Subject: ETD49 transformer for our 180 W bench supply

Hello,

We build mains-powered bench supplies and need a through-hole, high-frequency ferrite transformer, 100,000 a year. It must use the standard ETD49 core (IEC 63093-6), which our approvals already name.

Our half bridge drives it with a 155 V square wave at 100 kHz. We need 110 V each side of a centre tap, within 5 %, and a separate low-voltage output that still gives 14 V after its bridge rectifier when the mains is 10 % low. Each output carries up to 0.75 A, 180 W in all. Leakage inductance seen from the mains side must stay below 1.5 µH, or our switches overshoot.

The low-voltage side reaches a socket that users touch. All three circuits therefore need reinforced insulation from one another to IEC 61558-1, a 3 kV rms test, and 8 mm between their bare ends. Plastics must be UL 94 V-0.

The board is 1.6 mm thick. It offers two rows of ten places, 5.08 mm apart, with the rows 40.64 mm apart and 1.6 mm holes. Tell us which places you use and we will drill those. At least 2 mm of terminal must show underneath, and each terminal must stand a 20 N pull.

There is 62 x 62 mm of board free and 48 mm under the lid. The board is held only at its edges, so please stay below 200 g. It sits in still air at up to 50 °C inside an earthed case, and may rise 40 K. Supplies get dropped in transit: the core joint must not open under a 30 g shock.

We are aiming at 3 euros each. We know you as a coil-winding shop with single-spindle machines and no curing oven on the line, so nothing should have to wait while something sets.

Regards,
Purchasing, bench supplies

# The design

The core shape is given, so the open questions are how it lies, how the three circuits are kept apart, and what holds the core shut without glue. I rate the windings for 200 W to have a tenth in hand: 1.35 A in the primary and 0.86 A in each output.

**Which way up**

An ETD49 pair is 49.4 mm long and 48.7 mm wide. Standing upright or on edge, the ferrite alone breaks the 48 mm limit. So the coil's axis lies parallel to the board and the core lies flat, 16.4 mm thick. The highest point is then the bobbin flange, 17.9 mm above the axis. The feet reach 25.4 mm below it, which makes 43.3 mm.

**Turns**

The ratio 110/155 is met closely by 17/24. It is also met by 10/14, but the centre leg is 16.3 mm in diameter, or 209 mm². With 14 turns the peak flux is 155 / (4 x 100,000 x 14 x 0.000209) = 0.13 T. With 24 turns it is 0.077 T. Core loss rises faster than the square of flux, so 14 turns would cost about three times the loss or more. I take 24.

Each secondary half has 17 turns and gives 155 x 17/24 = 109.8 V. The auxiliary gets 6.46 V a turn. Three turns give 19.4 V, or 17.4 V at low mains and about 15.6 V after two diodes. Two turns would leave under 10 V.

**Keeping three circuits apart**

I weigh three ways. Potting the unit in a box loses on mass: the envelope above the board is about 134 cm³, the ferrite fills only 26 of it, and the resin would add far more than the 24 g I have in hand. It also has to cure. Enamelled wire with margin tapes would fit, but it needs a strip at both sides of every winding and sleeving on every end, all of it hand work.

Triple-insulated wire carries its reinforced insulation with it right to the pin. I use it for the primary and the auxiliary. The secondary then needs no reinforced insulation of its own and can stay in ordinary enamelled wire. That is where the price aim decides: the dearer wire goes only where it is needed.

The order of layers follows from leakage. With the whole secondary on one side of the primary, I estimate µ0 x 24² x (69 mm mean turn / 26 mm width) x 0.83 mm = 1.6 µH, which is too much; the 0.83 mm is the insulation between them plus a third of the copper's depth. With the primary between two secondary halves, each gap carries half the ampere-turns and the same sum gives about 0.5 µH. Real, spread turns may bring it to 0.7. That holds with both sides of the tap loaded alike. With only one loaded, all the ampere-turns cross one gap, and the sum gives about 1.3 µH.

From the tube outward there are four windings, each a single layer:
- **Inner secondary:** 17 turns of two 0.4 mm strands, spread over 27 mm.
- **Primary:** 24 turns of 0.75 mm wire, 1.0 mm over its insulation, in 26 mm.
- **Outer secondary:** as the inner, over 25 mm. Both halves are spread so that they face nearly the whole primary.
- **Auxiliary:** 3 turns of 0.6 mm wire, near its own rail.

The current densities are 1.35/0.44 = 3.1, 0.86/0.25 = 3.4 and 0.86/0.283 = 3.0 A/mm². At 100 kHz current keeps to the outer 0.2 mm or so of a wire. The 0.4 mm strands are well used, but the 0.75 mm primary is not. I accept that for one easily wound wire and leave the heat run to confirm it.

Three turns of tape separate each winding from the next: polyester round the primary, polyimide further out, nearer the solder. Two turns of polyimide cover the coil. All tapes are plain 30 mm strip.

**Getting the ends out**

A single-layer winding finishes at the wrong side, so one end of each must cross its layer. I put all four crossings on the pin side, each at its own angle so that the ridges don't stack. The enamelled finishes run in bought PTFE sleeving, 1.0 x 1.3 mm. The build is 3.3 mm, or 4.6 mm over the highest ridge, and the room between tube and flange edge is 8.05 mm. The tapes leave 1.35 mm at each flange, where the ends climb to the pins.

**The bobbin**

It is phenolic, injection moulded, because the wire ends are dip-soldered on its pins and a common thermoplastic would soften there. The bore is 17.0 mm at the middle and opens to 17.3 mm. The tube is 19.7 mm outside, so its wall is 1.2 mm at the thinnest. The mould parts through the tube's axis. End slides form the bore and core seats, and side slides form the clip lugs. The winding room is 32.7 mm wide at the parting and opens by the draft.

Each rail has eight bosses and two solid end blocks, which gives all ten places. Slots of about 1.7 mm between the bosses lead each wire to its pin. Only seven places get pins. The primary has places 2 and 7 on one rail, counted from 0 at the top when that rail is on the right, seen from above the board. The secondary has 1, 2 (the tap) and 4 on the other, and the auxiliary 7 and 8. Four feet hold the bosses 4.2 mm off the board. The tallest wire wrap, on the tap, takes 3.0 mm of that.

Pins are 1.0 mm phosphor bronze, cropped and pointed on a header, knurled to 1.15 mm and tinned. They press into cored holes of 1.07 mm. They reach 8.8 mm from the boss, so 8.8 - 4.2 - 1.6 = 3.0 mm shows under the board.

**Holding the core shut**

Glue is out, since it has to set. Tape round the core is slow by hand and gives no spring. I use two identical clips stamped from 0.4 mm stainless spring strip, one over each core back. Two creases press on the ferrite, the middle bows, and a slot in each leg drops over a ramped lug.

Where the core passes, the bobbin's flanges are 35.2 mm apart over their outer faces, in a 36.2 mm window, so the ground core faces meet before anything else does. The clips pull against each other through the bobbin's tube. At an estimated 50 N its thinnest section of 70 mm² sees 0.7 MPa. One core half is 62 g, which at 30 g pulls 18 N. The halves are identical: pressed and sintered MnZn ferrite with the mating faces ground.

**Assembly**

Press in the pins. Wind and tape the layers in order, taking each end to its pin as it comes. Dip-solder all seven pins. Slide in the core halves, snap on the clips, then test ratio, polarity, inductance and withstand voltage.

**Check against the brief**

- Core: met, two ETD49 halves. Board area: met, 55.6 x 55.6 mm of 62 x 62. Height: met, 43.3 mm of 48.
- Mass: met by calculation, 176 g against 200, of which 124 g is ferrite.
- Main output: met, 109.8 V a side where 104.5 to 115.5 is allowed. Low-voltage output: met, about 15.6 V at low mains for the 14 needed.
- Current and power: to be tested in the heat run; the windings are sized for 0.86 A and 200 W.
- Leakage: to be tested, estimated at 0.5 to 0.7 µH with both sides loaded. With one side alone the limit of 1.5 isn't shown to hold, since spread turns may take the 1.3 µH past it. Unless you can confirm that both are always loaded alike, each side needs one strand in each secondary layer.
- Insulation: triple-insulated wire by design; the 3 kV test is to be done. Bare ends: met, at least 11 mm at the closest (places 4 and 7), where 8 is asked.
- V-0: met for the bobbin by its phenolic grade; the grades of the tapes, sleeving and wire insulation are still to be checked.
- Board fit: met, on the given grid. Pin below the board: met, 3.0 mm for at least 2.
- 20 N pull: to be tested. Only the knurl's crests bite, and I estimate 30 N.
- Temperature rise: to be tested, estimated near 20 K from about 2 W of loss.
- 30 g shock: to be tested, since the clip force is an estimate.
- No setting time: met, as there is no resin, varnish or curing glue.
- Price: not costed against the 3 euros, nor is the spindle time for 100,000 a year; both have to be worked out before release. Enamelled secondaries, plain tapes, identical core halves and clips, and wire that runs straight to the pins all serve it.

Weak spots: the clips catch on only about 0.4 mm of lug, so the tolerances of leg and lug have to be added up before the mould is cut. The core and clips float electrically, and enamelled leads pass within 2 mm of the core, so the earthed case must keep fingers away. The transformer can't interrupt a fault, so the converter must limit its current.

design.py (build123d, millimetres) builds the pieces and their assembly, and ends with product, the parts list, where each made piece names the folder of its shop programs. Its other words: bodies: what moves as one, the first standing still; joins: how the copies of a body hold; flexible: thin and springy; order: each copy with the way it comes from, and how far; part_of: the larger machine; in_place: wound, tied or threaded where it sits; yearly: how many are made in a year; spec: the ratings, loads, sizes and flows of such a product; tools: tool points with their payload; tolerances: datums, sizes and fits that matter, by piece.

FILE: design.py
"""ETD49 ferrite transformer, 200 W at 100 kHz: 155 V in; 2 x 110 V out, and 19.4 V for a regulated 12 V rail.

It lies on its side: the coil's axis is Y and the pins point to +X.
"""
from itertools import groupby
from math import acos, copysign, cos, degrees, radians, sin, tan

from build123d import *


# Core half: ETD49 to IEC 63093-6
CORE_W, CORE_T, CORE_L, CORE_R = 48.7, 16.4, 24.7, 0.6
LEG_D, WINDOW_D, WINDOW_L, CORE_EDGE = 16.3, 37.0, 18.1, 0.1

# Bobbin, from the middle of the coil; bore, flange and length mate with the ETD49 core
DRAFT, EDGE_R, WALL = 0.5, 0.3, 2.1
SLOPE = tan(radians(DRAFT))
BORE_D, TUBE_D, FLANGE_D = 17.0, 19.7, 35.8
COIL_Y, FLANGE_Y, END_Y = 16.35, 17.6, 27.8
CREST_Y = 18.2  # the flange is thicker beyond the top plate
SEAT_X, SEAT_Y, SEAT_Z, SEAT_OUT_Z = 8.6, 25.0, 25.2, 26.9
SIDE_Z, PLATE_R, RAIL_R = 27.3, 0.6, 1.5
SHELF_X = SEAT_X + WALL
SLOT_X, SLOT_R, BOSS_X, BOSS_Y = 12.2, 1.3, 21.2, 22.4
BOSS_W, NOSE_R, NOSE_Y, NOSE_LEAN = 3.4, 1.4, 18.1, 0.025
POINTED_Z, POINTED_R = 10.0, 1.0
DIMPLE_D, DIMPLE_DEPTH = 1.2, 0.8
FINGER_W, FINGER_H, FINGER_Y, FINGER_R, FINGER_STEP, END_FINGER_Z = 1.6, 3.2, 25.0, 0.7, 0.35, 22.2
BLOCK_IN_Z, BLOCK_Z, BLOCK_R, BLOCK_NOSE_R = 21.2, 27.8, 0.45, 2.2
RECESS_D, RECESS_Y, RECESS_Z = 3.2, 18.6, 25.1
FOOT_H, FOOT_TIP = 4.2, 2.8
LUG_W, LUG_Y, LUG_L, LUG_LAND, LUG_H = 8.0, 17.9, 1.7, 0.3, 0.55
AXIS_Z = BLOCK_Z

# Pins: 2.54 grid to IEC 60097, for board holes of 1.6; places count from the upper end block, 0 to 9
PITCH, ROW_Y, PLACES = 5.08, 20.32, 10
PLACE_Z = [((PLACES - 1) / 2 - n) * PITCH for n in range(PLACES)]
NEAR, FAR = -1, 1
PINS = [(NEAR, 2), (NEAR, 7), (FAR, 1), (FAR, 2), (FAR, 4), (FAR, 7), (FAR, 8)]
PIN_D, PIN_OUT, PIN_POINT, PIN_MOUTH_D = 1.0, 8.8, 0.2, 1.4
PIN_IN, PIN_GRIP, PIN_HOLE_D, PIN_HOLE_TOL = 5.0, 2.9, 1.07, 0.03  # a drafted guide, then a straight seat for the pin's knurl
KNURL_D = 1.15  # straight, pitch 0.3; over the crests, which alone bite into the phenolic
WRAP_TURNS, WRAP_PLAY, WRAP_LIFT = 1.5, 0.05, 0.45

# Clip, on the middle of its strip: a bow between two creases that press on the core, arms, latching legs
CLIP_T, CLIP_W = 0.4, 15.5
CREASE_R = CORNER_R = 4.5 * CLIP_T  # spring strip needs an inner radius of four thicknesses
BOW_R, BOW_A, ARM_A, LEG_A, FLARE_A = 115.0, 7.5, 10.5, 3.0, 33.0
ARM_L, LEG_L, FLARE_L = 10.0, 7.8, 0.5
CREASE_A, CORNER_A = BOW_A + ARM_A, 90 + ARM_A + LEG_A
# Off the core the bow is flat and the bends are tighter: fitted, it clamps with about 50 N and each leg presses on its seat
BOW_FREE_A, CREASE_FREE_A, CORNER_FREE_A = -2 * BOW_A, 1.0, 4.0
BOW_Y = CORE_L + CLIP_T / 2 + (BOW_R + CREASE_R) * (1 - cos(radians(BOW_A)))
CLIP_HOLE_D, CLIP_HOLE_Z = 2.5, 6.6
LATCH_W, LATCH_L, LATCH_R = 10.8, 2.1, 0.3

# Coil, from the tube outward: half the secondary, primary, the other half, auxiliary; each is one layer.
# Primary and auxiliary are triple-insulated wire (IEC 61558-1 annex K). That is reinforced insulation from pin to pin,
# against the secondary and the core, so the coil needs no margin tapes
PRIMARY_TURNS, PRIMARY_WIRE, PRIMARY_LAYER, PRIMARY_W = 24, 0.75, 1.0, 26.0  # layer: over the insulation, at most
AUX_TURNS, AUX_WIRE, AUX_LAYER, AUX_Y = 3, 0.6, 0.85, 7.5
HALF_TURNS, FINE_WIRE, FINE_STRANDS, FINE_LAYER = 17, 0.4, 2, 0.45  # enamelled, side by side
INNER_W, OUTER_W = 27.0, 25.0  # each layer is centred on a wider one
PAIR_D = 0.6  # an end's two strands, 0.9 across, are drawn as one wire with the copper of both
SLEEVE_BORE, SLEEVE_D, SLEEVE_L = 1.0, 1.3, {"Inner sleeve": 26.0, "Outer sleeve": 25.0}
TAPE_W, BARRIER_T, COVER_T, COVER_RAMP = 30.0, 0.15, 0.1, 3.0  # the leads rise between tape and flange
VOLTS, HZ, WATTS, PRIMARY_AMPS, SECONDARY_AMPS = 155, 100000, 200, 1.35, 0.86  # square wave

# Each winding's rail, the end that leaves directly and the end that crosses the layer: angle on the coil from +X toward +Z,
# pin place, and the slot beside that pin. All are wound the same way; the starts are far 4, near 2, far 2 and far 7
ABOVE, BELOW = 1, -1
LEADS = {
    "Inner secondary": (FAR, (16, 4, ABOVE), (24, 2, BELOW)),
    "Primary": (NEAR, (55, 2, ABOVE), (-15, 7, ABOVE)),
    "Outer secondary": (FAR, (54, 2, ABOVE), (61, 1, ABOVE)),
    "Auxiliary winding": (FAR, (-65, 8, ABOVE), (-40, 7, ABOVE)),
}
TAP = (FAR, 2)
LEAD_X, LEAD_TOP_X, LEAD_Y, LEAD_R, LEAD_ROOT, LEAD_RISE = 14.0, 15.5, 15.85, 0.8, 0.5, 2.0


def across(y):
    """The plane square to the coil's axis at y; it looks toward -Y."""
    return Plane.XZ.offset(-y)


def boss(z, guide):
    """A pin boss; its round nose leans toward the coil's axis to guide the lead; the outer ones are pointed."""
    nose_r = POINTED_R if abs(z) > POINTED_Z else NOSE_R
    nose_y, nose_z = NOSE_Y - NOSE_R, z - copysign(BOSS_W / 2 - nose_r, z)
    with BuildPart() as part:
        with BuildSketch(Plane.YZ.offset(SHELF_X)) as outline:
            Polygon((FINGER_Y, z + BOSS_W / 2), (ROW_Y, z + BOSS_W / 2), (nose_y, nose_z + nose_r),
                    (nose_y, nose_z - nose_r), (ROW_Y, z - BOSS_W / 2), (FINGER_Y, z - BOSS_W / 2), align=None)
            fillet(outline.vertices().group_by(Axis.X)[0], nose_r - 0.1)
        extrude(amount=BOSS_X - SHELF_X, taper=DRAFT)
        fillet(part.edges().group_by(Axis.X)[-1], EDGE_R)
        split(bisect_by=across(BOSS_Y))
        with Locations((-FINGER_STEP, 0, z)):
            add(guide)
        fillet(part.faces().sort_by_distance((SLOT_X, BOSS_Y, z))[0].inner_wires()[0].edges(), EDGE_R)
    return part.part


def finger():
    """The wire guide that stands out from a boss."""
    with BuildPart() as part:
        with BuildSketch(across(FINGER_Y)) as outline:
            with Locations((BOSS_X - FINGER_H / 2, 0)):
                Rectangle(FINGER_H, FINGER_W)
            fillet(outline.vertices().group_by(Axis.X)[0], FINGER_R)
            fillet(outline.vertices().group_by(Axis.X)[-1], EDGE_R)
        extrude(amount=FINGER_Y - BOSS_Y)
        fillet(part.edges().group_by(Axis.Y)[-1], EDGE_R / 2)
    return part.part


def foot():
    """A tapered stand-off that sits on the board."""
    with BuildPart() as part:
        lean = FOOT_H * tan(radians(2 * DRAFT))
        for x, length, less in ((BOSS_X, END_Y - BOSS_Y - EDGE_R, lean), (BOSS_X + FOOT_H, FOOT_TIP, 2 * lean)):
            with BuildSketch(Plane.YZ.offset(x)):
                with Locations((END_Y - less - length / 2, 0)):
                    Rectangle(length, WALL - 2 * less)
        loft(ruled=True)
        fillet(part.edges() - part.edges().group_by(Axis.X)[0], EDGE_R)
    return part.part


def coil_room():
    """The room between the flanges, which opens by the draft to both sides of the parting."""
    with BuildPart() as part:
        with BuildSketch():
            Polygon((-END_Y, 0), (END_Y, 0), (END_Y, COIL_Y + END_Y * SLOPE), (0, COIL_Y),
                    (-END_Y, COIL_Y + END_Y * SLOPE), align=None)
        extrude(amount=2 * BLOCK_Z, both=True)
    return part.part


def make_bobbin():
    guide, stand_off, room = finger(), foot(), coil_room()
    bosses = [boss(z, guide) for z in PLACE_Z[1:-1]]
    with BuildPart() as bobbin:
        # One end is built and then mirrored: first the pin rail with its two solid end blocks
        with BuildSketch(across(END_Y)) as rail:
            with Locations(((SEAT_X + BOSS_X) / 2, 0)):
                Rectangle(BOSS_X - SEAT_X, 2 * SIDE_Z)
            fillet(rail.vertices().group_by(Axis.X)[0], RAIL_R)
        extrude(amount=END_Y - BOSS_Y)
        fillet(bobbin.edges().group_by(Axis.Y)[-1].sort_by(Axis.X)[:-1], EDGE_R)
        with BuildSketch(across(BOSS_Y)):
            with Locations(((SEAT_X + BOSS_X) / 2, 0)):
                RectangleRounded(BOSS_X - SEAT_X, 2 * BLOCK_Z, BLOCK_R)
        extrude(amount=BOSS_Y - COIL_Y)
        # Top plate and core seat, open for the outer legs
        with BuildSketch(across(END_Y)):
            with Locations((-SEAT_X - WALL / 2, 0)):
                RectangleRounded(WALL, 2 * SIDE_Z, PLATE_R)
        extrude(amount=END_Y - COIL_Y)
        fillet(bobbin.edges().group_by(Axis.Y)[-1].filter_by(lambda e: e.center().X < 0), EDGE_R)
        with BuildSketch(across(SEAT_Y)):
            Rectangle(2 * SEAT_X + WALL, 2 * SEAT_OUT_Z)
        extrude(amount=SEAT_Y - COIL_Y)
        with BuildSketch(across(END_Y)):
            Rectangle(2 * (SEAT_X + (END_Y - COIL_Y) * SLOPE), 2 * SEAT_Z)
        extrude(amount=END_Y - COIL_Y, taper=DRAFT, mode=Mode.SUBTRACT)
        # Flange, drafted on the coil's side
        with BuildSketch(across(FLANGE_Y)):
            Circle(FLANGE_D / 2)
            Rectangle(2 * SEAT_X + WALL, 2 * SEAT_Z, mode=Mode.INTERSECT)
        extrude(amount=FLANGE_Y - COIL_Y)
        with BuildSketch(across(CREST_Y).rotated((0, 0, DRAFT))):
            Circle(FLANGE_D / 2)
            split(bisect_by=Plane.YZ.offset(-SEAT_X - WALL / 2), keep=Keep.BOTTOM)
        extrude(amount=2 * WALL)
        add(room, mode=Mode.SUBTRACT)
        # Bosses between the end blocks, and the wire channel behind them
        with BuildSketch(Plane.YZ.offset(BOSS_X)) as bay:
            Rectangle(4 * END_Y, 2 * BLOCK_IN_Z)
            Rectangle(2 * COIL_Y, 4 * BLOCK_Z)
            fillet(bay.vertices().sort_by_distance((0, 0, 0))[:4], BLOCK_NOSE_R)
        extrude(amount=SLOT_X - BOSS_X, taper=DRAFT, mode=Mode.SUBTRACT)
        inner_face = bobbin.faces().sort_by_distance((SHELF_X, COIL_Y, 0))[0]
        fillet(inner_face.edges().filter_by(lambda e: e.center().X > SHELF_X), EDGE_R)
        with BuildSketch(across(END_Y)):
            with Locations((SHELF_X + BOSS_X / 2, 0)):
                RectangleRounded(BOSS_X, 2 * (SIDE_Z - WALL), RAIL_R)
        extrude(amount=END_Y - BOSS_Y, taper=DRAFT, mode=Mode.SUBTRACT)
        fillet(bobbin.edges().sort_by_distance((SLOT_X, BOSS_Y, 0))[0], SLOT_R)
        add(bosses)
        with Locations((0, 0, END_FINGER_Z), (0, 0, -END_FINGER_Z)):
            add(guide)
        with Locations([(0, 0, s * (SIDE_Z - WALL / 2)) for s in (1, -1)]):
            add(stand_off)
        # Pin holes and ejector recesses
        with BuildSketch(Plane.YZ.offset(BOSS_X)):
            with Locations([(ROW_Y, z) for z in PLACE_Z]):
                Circle(PIN_HOLE_D / 2)
        extrude(amount=-PIN_IN, mode=Mode.SUBTRACT)
        with BuildSketch(Plane.YZ.offset(BOSS_X)):
            with Locations([(ROW_Y, z) for z in PLACE_Z]):
                Circle(KNURL_D / 2)
        extrude(amount=PIN_GRIP - PIN_IN, taper=DRAFT, mode=Mode.SUBTRACT)
        with Locations([Location((BOSS_X, ROW_Y, z), (0, 90, 0)) for z in PLACE_Z]):
            Cone(0, PIN_MOUTH_D, PIN_MOUTH_D, mode=Mode.SUBTRACT)
        with BuildSketch(Plane.YZ.offset(BOSS_X)):
            with Locations([(NOSE_Y, z * (1 - NOSE_LEAN)) for z in PLACE_Z[1:-1]]):
                Circle(DIMPLE_D / 2)
            with Locations((RECESS_Y, RECESS_Z), (RECESS_Y, -RECESS_Z)):
                Circle(RECESS_D / 2)
        extrude(amount=-DIMPLE_DEPTH, mode=Mode.SUBTRACT)
        # Ramped lugs for the clip
        with BuildSketch(Plane.YZ):
            Polygon((LUG_Y, SEAT_OUT_Z), (LUG_Y + LUG_L, SEAT_OUT_Z), (LUG_Y + LUG_LAND, SEAT_OUT_Z + LUG_H),
                    (LUG_Y, SEAT_OUT_Z + LUG_H), align=None)
            mirror(about=Plane.XZ)
        extrude(amount=LUG_W / 2, both=True)
        # Winding tube; its bore widens toward the flange
        with BuildSketch(across(FLANGE_Y)):
            Circle(TUBE_D / 2)
        extrude(amount=FLANGE_Y)
        with BuildSketch(across(FLANGE_Y)):
            Circle(BORE_D / 2 + FLANGE_Y * SLOPE)
        extrude(amount=FLANGE_Y, taper=DRAFT, mode=Mode.SUBTRACT)
        mirror(about=Plane.XZ)
    return bobbin.part


def make_core_half(stock=0.0):
    """The ground faces lie at y = 0; stock is what the fired blank has on them."""
    with BuildPart() as core:
        with BuildSketch(across(CORE_L)):
            RectangleRounded(CORE_T, CORE_W, CORE_R)
        extrude(amount=CORE_L - WINDOW_L)
        with BuildSketch(across(WINDOW_L)) as legs:
            RectangleRounded(CORE_T, CORE_W, CORE_R)
            Circle(WINDOW_D / 2, mode=Mode.SUBTRACT)
            fillet(legs.vertices().filter_by(lambda v: abs(v.Y) < WINDOW_D / 2), EDGE_R)
            Circle(LEG_D / 2)
        extrude(amount=WINDOW_L)
        ends = core.edges().group_by(Axis.Y)
        chamfer(ends[0] + ends[-1], CORE_EDGE)
        if stock:
            extrude(core.faces().group_by(Axis.Y)[0], amount=stock)
    return core.part


def clip_line():
    """The middle of the strip, from the crown of the bow to the tip of one leg."""
    with BuildLine() as line:
        bow = JernArc((BOW_Y, 0), (0, 1), BOW_R, BOW_A)
        crease = JernArc(bow @ 1, bow % 1, CREASE_R, -CREASE_A)
        arm = Line(crease @ 1, crease @ 1 + (crease % 1) * ARM_L)
        corner = JernArc(arm @ 1, arm % 1, CORNER_R, CORNER_A)
        leg = Line(corner @ 1, corner @ 1 + (corner % 1) * LEG_L)
        flare = JernArc(leg @ 1, leg % 1, CORNER_R, -FLARE_A)
        tip = Line(flare @ 1, flare @ 1 + (flare % 1) * FLARE_L)
    return [Plane.YZ * part.edge() for part in (bow, crease, arm, corner, leg, flare, tip)]


def make_clip():
    path = Wire(clip_line())
    with BuildPart() as clip:
        with BuildSketch():
            with Locations((0, BOW_Y)):
                Rectangle(CLIP_W, CLIP_T)
        sweep(path=path)
        with BuildSketch(across(END_Y)):
            with Locations((0, CLIP_HOLE_Z)):
                Circle(CLIP_HOLE_D / 2)
        extrude(amount=END_Y, mode=Mode.SUBTRACT)
        with BuildSketch():
            with Locations((0, LUG_Y + LATCH_L / 2)):
                RectangleRounded(LATCH_W, LATCH_L, LATCH_R)
        extrude(amount=CORE_W, mode=Mode.SUBTRACT)
        mirror(about=Plane.XY)
    return clip.part


def make_pin(knurled=True):
    """The knurl is drawn as a plain band over its crests."""
    with BuildPart() as pin:
        with BuildSketch(Plane.XY.offset(-PIN_IN)):
            Circle(PIN_D / 2)
        extrude(amount=PIN_IN + PIN_OUT)
        chamfer(pin.edges().filter_by(GeomType.CIRCLE), PIN_POINT)
        if knurled:
            with BuildSketch(Plane.XY.offset(PIN_POINT - PIN_IN)):
                Circle(KNURL_D / 2)
            extrude(amount=PIN_GRIP - PIN_POINT)
    return pin.part


def way(angle):
    return Vector(cos(radians(angle)), sin(radians(angle)))


def outermost(rounds, angle):
    return max(rounds, key=lambda c: c[0].dot(way(angle)) + c[1])


def lying_on(rounds, angle, d):
    """The centre of a wire of size d that lies on the coil at this angle."""
    centre, r = outermost(rounds, angle)
    return centre + way(angle) * (r + d / 2)


def grown(rounds, t):
    return [(centre, r + t) for centre, r in rounds]


def crossed(rounds, name, d):
    """The same, with this winding's crossing end laid along it."""
    angle, _, _ = LEADS[name][2]
    return [*rounds, (lying_on(rounds, angle, d), d / 2)]


# The coil's section at each level, as the rounds (centre, radius) over which wire and tape are drawn taut.
# Each crossing end raises a ridge at its own angle on the open side of the core, and all later layers follow it.
TUBE = [(Vector(), TUBE_D / 2)]
OVER_INNER = crossed(grown(TUBE, FINE_LAYER), "Inner secondary", SLEEVE_D)
UNDER_PRIMARY = grown(OVER_INNER, BARRIER_T)
OVER_PRIMARY = crossed(grown(UNDER_PRIMARY, PRIMARY_LAYER), "Primary", PRIMARY_LAYER)
UNDER_OUTER = grown(OVER_PRIMARY, BARRIER_T)
OVER_OUTER = crossed(grown(UNDER_OUTER, FINE_LAYER), "Outer secondary", SLEEVE_D)
UNDER_AUX = crossed(grown(OVER_OUTER, BARRIER_T), "Auxiliary winding", AUX_LAYER)
OVER_AUX = grown(UNDER_AUX, AUX_LAYER)
CROSSING = {name: rounds[-1][0] for name, rounds in zip(LEADS, (OVER_INNER, OVER_PRIMARY, OVER_OUTER, UNDER_AUX))}


def section(rounds):
    """The outline of arcs and tangents that is drawn taut over these rounds."""
    touched = [c for c, _ in groupby(outermost(rounds, angle) for angle in range(-180, 181))]
    with BuildSketch() as outline:
        with BuildLine():
            back = last = CenterArc(*rounds[0], 180, 90)
            for (p, r), (q, s) in zip(touched, touched[1:]):
                out = (q - p).normalized().rotate(Axis.Z, -degrees(acos((r - s) / (q - p).length)))
                TangentArc(last @ 1, p + out * r, tangent=last % 1)
                last = Line(p + out * r, q + out * s)
            TangentArc(last @ 1, back @ 0, tangent=last % 1)
        make_face()
    return outline.sketch


def band(under, t, y0, y1):
    """An even layer of wire or tape."""
    with BuildPart() as part:
        with BuildSketch(across(y1)):
            add(section(grown(under, t)))
            add(section(under), mode=Mode.SUBTRACT)
        extrude(amount=y1 - y0)
    return part.part


def at(spot, y):
    """A spot of the coil's section, at y along the axis."""
    return Vector(spot.X, y, spot.Y)


def lead(points, wire, side, place, slot):
    """A winding's own end: along the coil, up the flange, through its slot, then stripped, wound round its pin and dipped."""
    # It is drawn at the size of its copper and without the tin; ridges and gaps have room for its insulation
    pitch = (wire + WRAP_PLAY) * (2 if (side, place) == TAP else 1)
    seat = Plane((BOSS_X + WRAP_LIFT + wire / 2, side * ROW_Y, PLACE_Z[place]), x_dir=(0, -slot, 0), z_dir=(1, 0, 0))
    wrap = seat * Helix(pitch, WRAP_TURNS * pitch, (PIN_D + WRAP_PLAY + wire) / 2)
    top = wrap @ 0 - (wrap % 0) * PITCH / 2
    with BuildPart() as end:
        with BuildLine():
            run = FilletPolyline(*points, (points[-1].X, side * LEAD_Y, points[-1].Z), (LEAD_X, side * LEAD_Y, top.Z * (1 - NOSE_LEAN)),
                                 (LEAD_TOP_X, top.Y, top.Z), top, wrap @ 0, radius=LEAD_R)
        with BuildSketch(Plane(points[0], z_dir=run % 0)):
            Circle(wire / 2)
        sweep(path=Wire([*run.edges(), *wrap.edges()]))
    return end.part


def winding(name, layer, under, wire, y0, y1):
    """A layer with both its ends: one leaves from the edge y1 by its rail, the other crosses from y0."""
    side, (angle, *pin), (cross_angle, *cross_pin) = LEADS[name]
    direct = [at(lying_on(under, angle, wire + WRAP_PLAY), side * (y1 - LEAD_ROOT))]
    crossing = [at(lying_on(under, cross_angle, wire + WRAP_PLAY), side * (y0 + LEAD_ROOT)), at(CROSSING[name], side * (y0 + LEAD_RISE))]
    ends = [lead(direct, wire, side, *pin), lead(crossing, wire, side, *cross_pin)]
    with BuildPart() as coil:
        add([layer, *ends])
    return coil.part


def make_inner_secondary():
    y = INNER_W / 2
    return winding("Inner secondary", band(TUBE, FINE_LAYER, -y, y), TUBE, PAIR_D, -y, y)


def make_primary():
    y = PRIMARY_W / 2
    return winding("Primary", band(UNDER_PRIMARY, PRIMARY_LAYER, -y, y), UNDER_PRIMARY, PRIMARY_WIRE, -y, y)


def make_outer_secondary():
    # They are drawn as rings
    y, count, path = OUTER_W / 2, (HALF_TURNS + 1) * FINE_STRANDS, across(0) * section(UNDER_OUTER).wire()
    with BuildPart() as layer:
        with BuildSketch():
            with Locations(lying_on(UNDER_OUTER, 180, FINE_LAYER)):
                Rectangle(FINE_LAYER / 2, OUTER_W, align=(Align.MIN, Align.CENTER))
                with GridLocations(0, OUTER_W / count, 1, count):
                    Circle(FINE_LAYER / 2)
        sweep(path=path)
    return winding("Outer secondary", layer.part, UNDER_OUTER, PAIR_D, -y, y)


def make_auxiliary_winding():
    """Its start is laid first, and the turns go over it."""
    y = OUTER_W / 2
    return winding("Auxiliary winding", band(UNDER_AUX, AUX_LAYER, AUX_Y, y), UNDER_AUX, AUX_WIRE, AUX_Y, y)


def sleeve(length):
    """Captive on an enamelled finish, it keeps that off the turns that it crosses, and off the winding above."""
    with BuildPart() as part:
        with BuildSketch(across(TAPE_W / 2)):
            Circle(SLEEVE_D / 2)
            Circle(SLEEVE_BORE / 2, mode=Mode.SUBTRACT)
        extrude(amount=length)
    return part.part


def make_inner_sleeve():
    return sleeve(SLEEVE_L["Inner sleeve"])


def make_outer_sleeve():
    return sleeve(SLEEVE_L["Outer sleeve"])


def tape(under):
    """Three turns of plain slit adhesive tape."""
    # Its edges, which are pressed down beside the end turns, are drawn straight
    return band(under, BARRIER_T, -TAPE_W / 2, TAPE_W / 2)


def make_inner_barrier():
    return tape(OVER_INNER)  # polyester


def make_outer_barrier():
    return tape(OVER_PRIMARY)  # polyester


def make_layer_tape():
    return tape(OVER_OUTER)  # polyimide


def make_cover_tape():
    """Two turns of amber polyimide tape, ridged by the crossing ends and rising over the auxiliary winding."""
    rows = [(-TAPE_W / 2, UNDER_AUX), (AUX_Y - COVER_RAMP, UNDER_AUX), (AUX_Y, OVER_AUX), (TAPE_W / 2, OVER_AUX)]
    with BuildPart() as cover:
        for t, mode in ((COVER_T, Mode.ADD), (0, Mode.SUBTRACT)):
            for y, under in rows:
                with BuildSketch(across(y)):
                    add(section(grown(under, t)))
            loft(ruled=True, mode=mode)
    return cover.part


if __name__ == "__main__":
    core_half, clip, pin = make_core_half(), make_clip(), make_pin()
    middle, turned = Location((0, 0, AXIS_Z)), Location((0, 0, AXIS_Z), (0, 0, 180))
    seats = [Location((BOSS_X, side * ROW_Y, AXIS_Z + PLACE_Z[n]), (0, 90, 0)) for side, n in PINS]
    assembly = Compound(children=[
        middle * make_bobbin(),  # Bobbin-1
        *[seat * pin for seat in seats],  # Pin
        middle * make_inner_secondary(),  # Inner secondary-1
        middle * Pos(at(CROSSING["Inner secondary"], 0)) * make_inner_sleeve(),  # Inner sleeve-1
        middle * make_inner_barrier(),  # Inner barrier-1
        middle * make_primary(),  # Primary-1
        middle * make_outer_barrier(),  # Outer barrier-1
        middle * make_outer_secondary(),  # Outer secondary-1
        middle * Pos(at(CROSSING["Outer secondary"], 0)) * make_outer_sleeve(),  # Outer sleeve-1
        middle * make_layer_tape(),  # Layer tape-1
        middle * make_auxiliary_winding(),  # Auxiliary winding-1
        middle * make_cover_tape(),  # Cover tape-1
        middle * core_half,  # Core half-1
        turned * core_half,  # Core half-2
        middle * clip,  # Clip-1
        turned * clip,  # Clip-2
    ])

# The coil in winding order, each copy with what it lies on
LAYERS = {
    "Inner secondary-1": "Bobbin-1", "Inner sleeve-1": "Inner secondary-1", "Inner barrier-1": "Inner secondary-1",
    "Primary-1": "Inner barrier-1", "Outer barrier-1": "Primary-1",
    "Outer secondary-1": "Outer barrier-1", "Outer sleeve-1": "Outer secondary-1", "Layer tape-1": "Outer secondary-1",
    "Auxiliary winding-1": "Layer tape-1", "Cover tape-1": "Layer tape-1",
}
POLYESTER, POLYIMIDE = "#e0b818 plastic", "clear amber #b8640c plastic"
TAPES = {"Inner barrier": POLYESTER, "Outer barrier": POLYESTER, "Layer tape": POLYIMIDE, "Cover tape": POLYIMIDE}
PIN_COPIES = {pin: f"Pin-{n + 1}" for n, pin in enumerate(PINS)}


def piece(name, material, finish, **more):
    return name, {"folder": name.lower().replace(" ", "_"), "material": material, "finish": finish, **more}


product = {
    "name": "ETD49 high-frequency transformer",
    "yearly": 100000,
    "pieces": dict([
        piece("Bobbin", "bakelite", "black plastic"),  # phenolic, UL 94 V-0: it bears the solder dip
        piece("Core half", "ceramic ferrite MnZn", "dark grey ferrite #3a3c39"),
        piece("Clip", "stainless spring steel 301", "stainless steel", flexible=True),
        piece("Pin", "phosphor bronze", "tin"),
        *[piece(name, "copper winding", "copper") for name in LEADS],
        *[piece(name, "insulation winding", finish) for name, finish in TAPES.items()],
        *[(name, {"bought": f"PTFE sleeving {SLEEVE_BORE:g} x {SLEEVE_D:g} x {length:g}", "material": "PTFE",
                  "finish": "white plastic", "flexible": True}) for name, length in SLEEVE_L.items()],
    ]),
    "bodies": {"transformer": []},
    "joins": [
        *[[name, "Bobbin-1", "press"] for name in PIN_COPIES.values()],
        *[[f"{name}-1", LAYERS[f"{name}-1"], "glue"] for name in TAPES],  # the tapes' adhesive
        *[[f"{name}-1", "Bobbin-1", "linked"] for name in LEADS],  # wire wound on its spool
        # Each winding is one length from pin to pin, so there is no other wiring
        *[[f"{name}-1", PIN_COPIES[side, place], "solder"] for name, (side, *ends) in LEADS.items() for _, place, _ in ends],
        ["Clip-1", "Bobbin-1", "snap"],
        ["Clip-2", "Bobbin-1", "snap"],
    ],
    "order": [
        {"put": ["Bobbin-1"]},
        {"put": list(PIN_COPIES.values()), "from": [1, 0, 0], "travel": 15},
        *[{"put": [name], "in_place": "threaded" if "sleeve" in name else "wound"} for name in LAYERS],
        {"put": ["Core half-1"], "from": [0, 1, 0], "travel": 35},
        {"put": ["Core half-2"], "from": [0, -1, 0], "travel": 35},
        {"put": ["Clip-1"], "from": [0, 1, 0], "travel": 20},
        {"put": ["Clip-2"], "from": [0, -1, 0], "travel": 20},
    ],
    "tolerances": {"Bobbin": {"features": [
        {"at": [BOSS_X - PIN_IN + PIN_GRIP / 2, side * ROW_Y, PLACE_Z[n]], "size": [-PIN_HOLE_TOL, PIN_HOLE_TOL]} for side, n in PINS]}},
    "part_of": "switch-mode power supply",  # it gives the fuse, current limit and earthed enclosure; core and clips float
    "spec": {
        "mates": [["Core half-1", "ETD core 49"], ["Bobbin-1", "ETD bobbin 49"], ["Pin-1", "board holes 1.6 on 5.08 x 40.64"]],
        "swap": {"pull": [-1, 0, 0], "grip": "Bobbin-1", "release": "unsolder the pins", "live": False, "tools": True},
        "loads": [{"on": "Pin-1", "newtons": 20, "way": [1, 0, 0]}],  # terminal pull test
        "volts": VOLTS, "amps": PRIMARY_AMPS, "hz": HZ, "watts": WATTS, "watts_lost": 2.1, "cooling": "AN", "ip": 0, "grams": 176,
    },
}
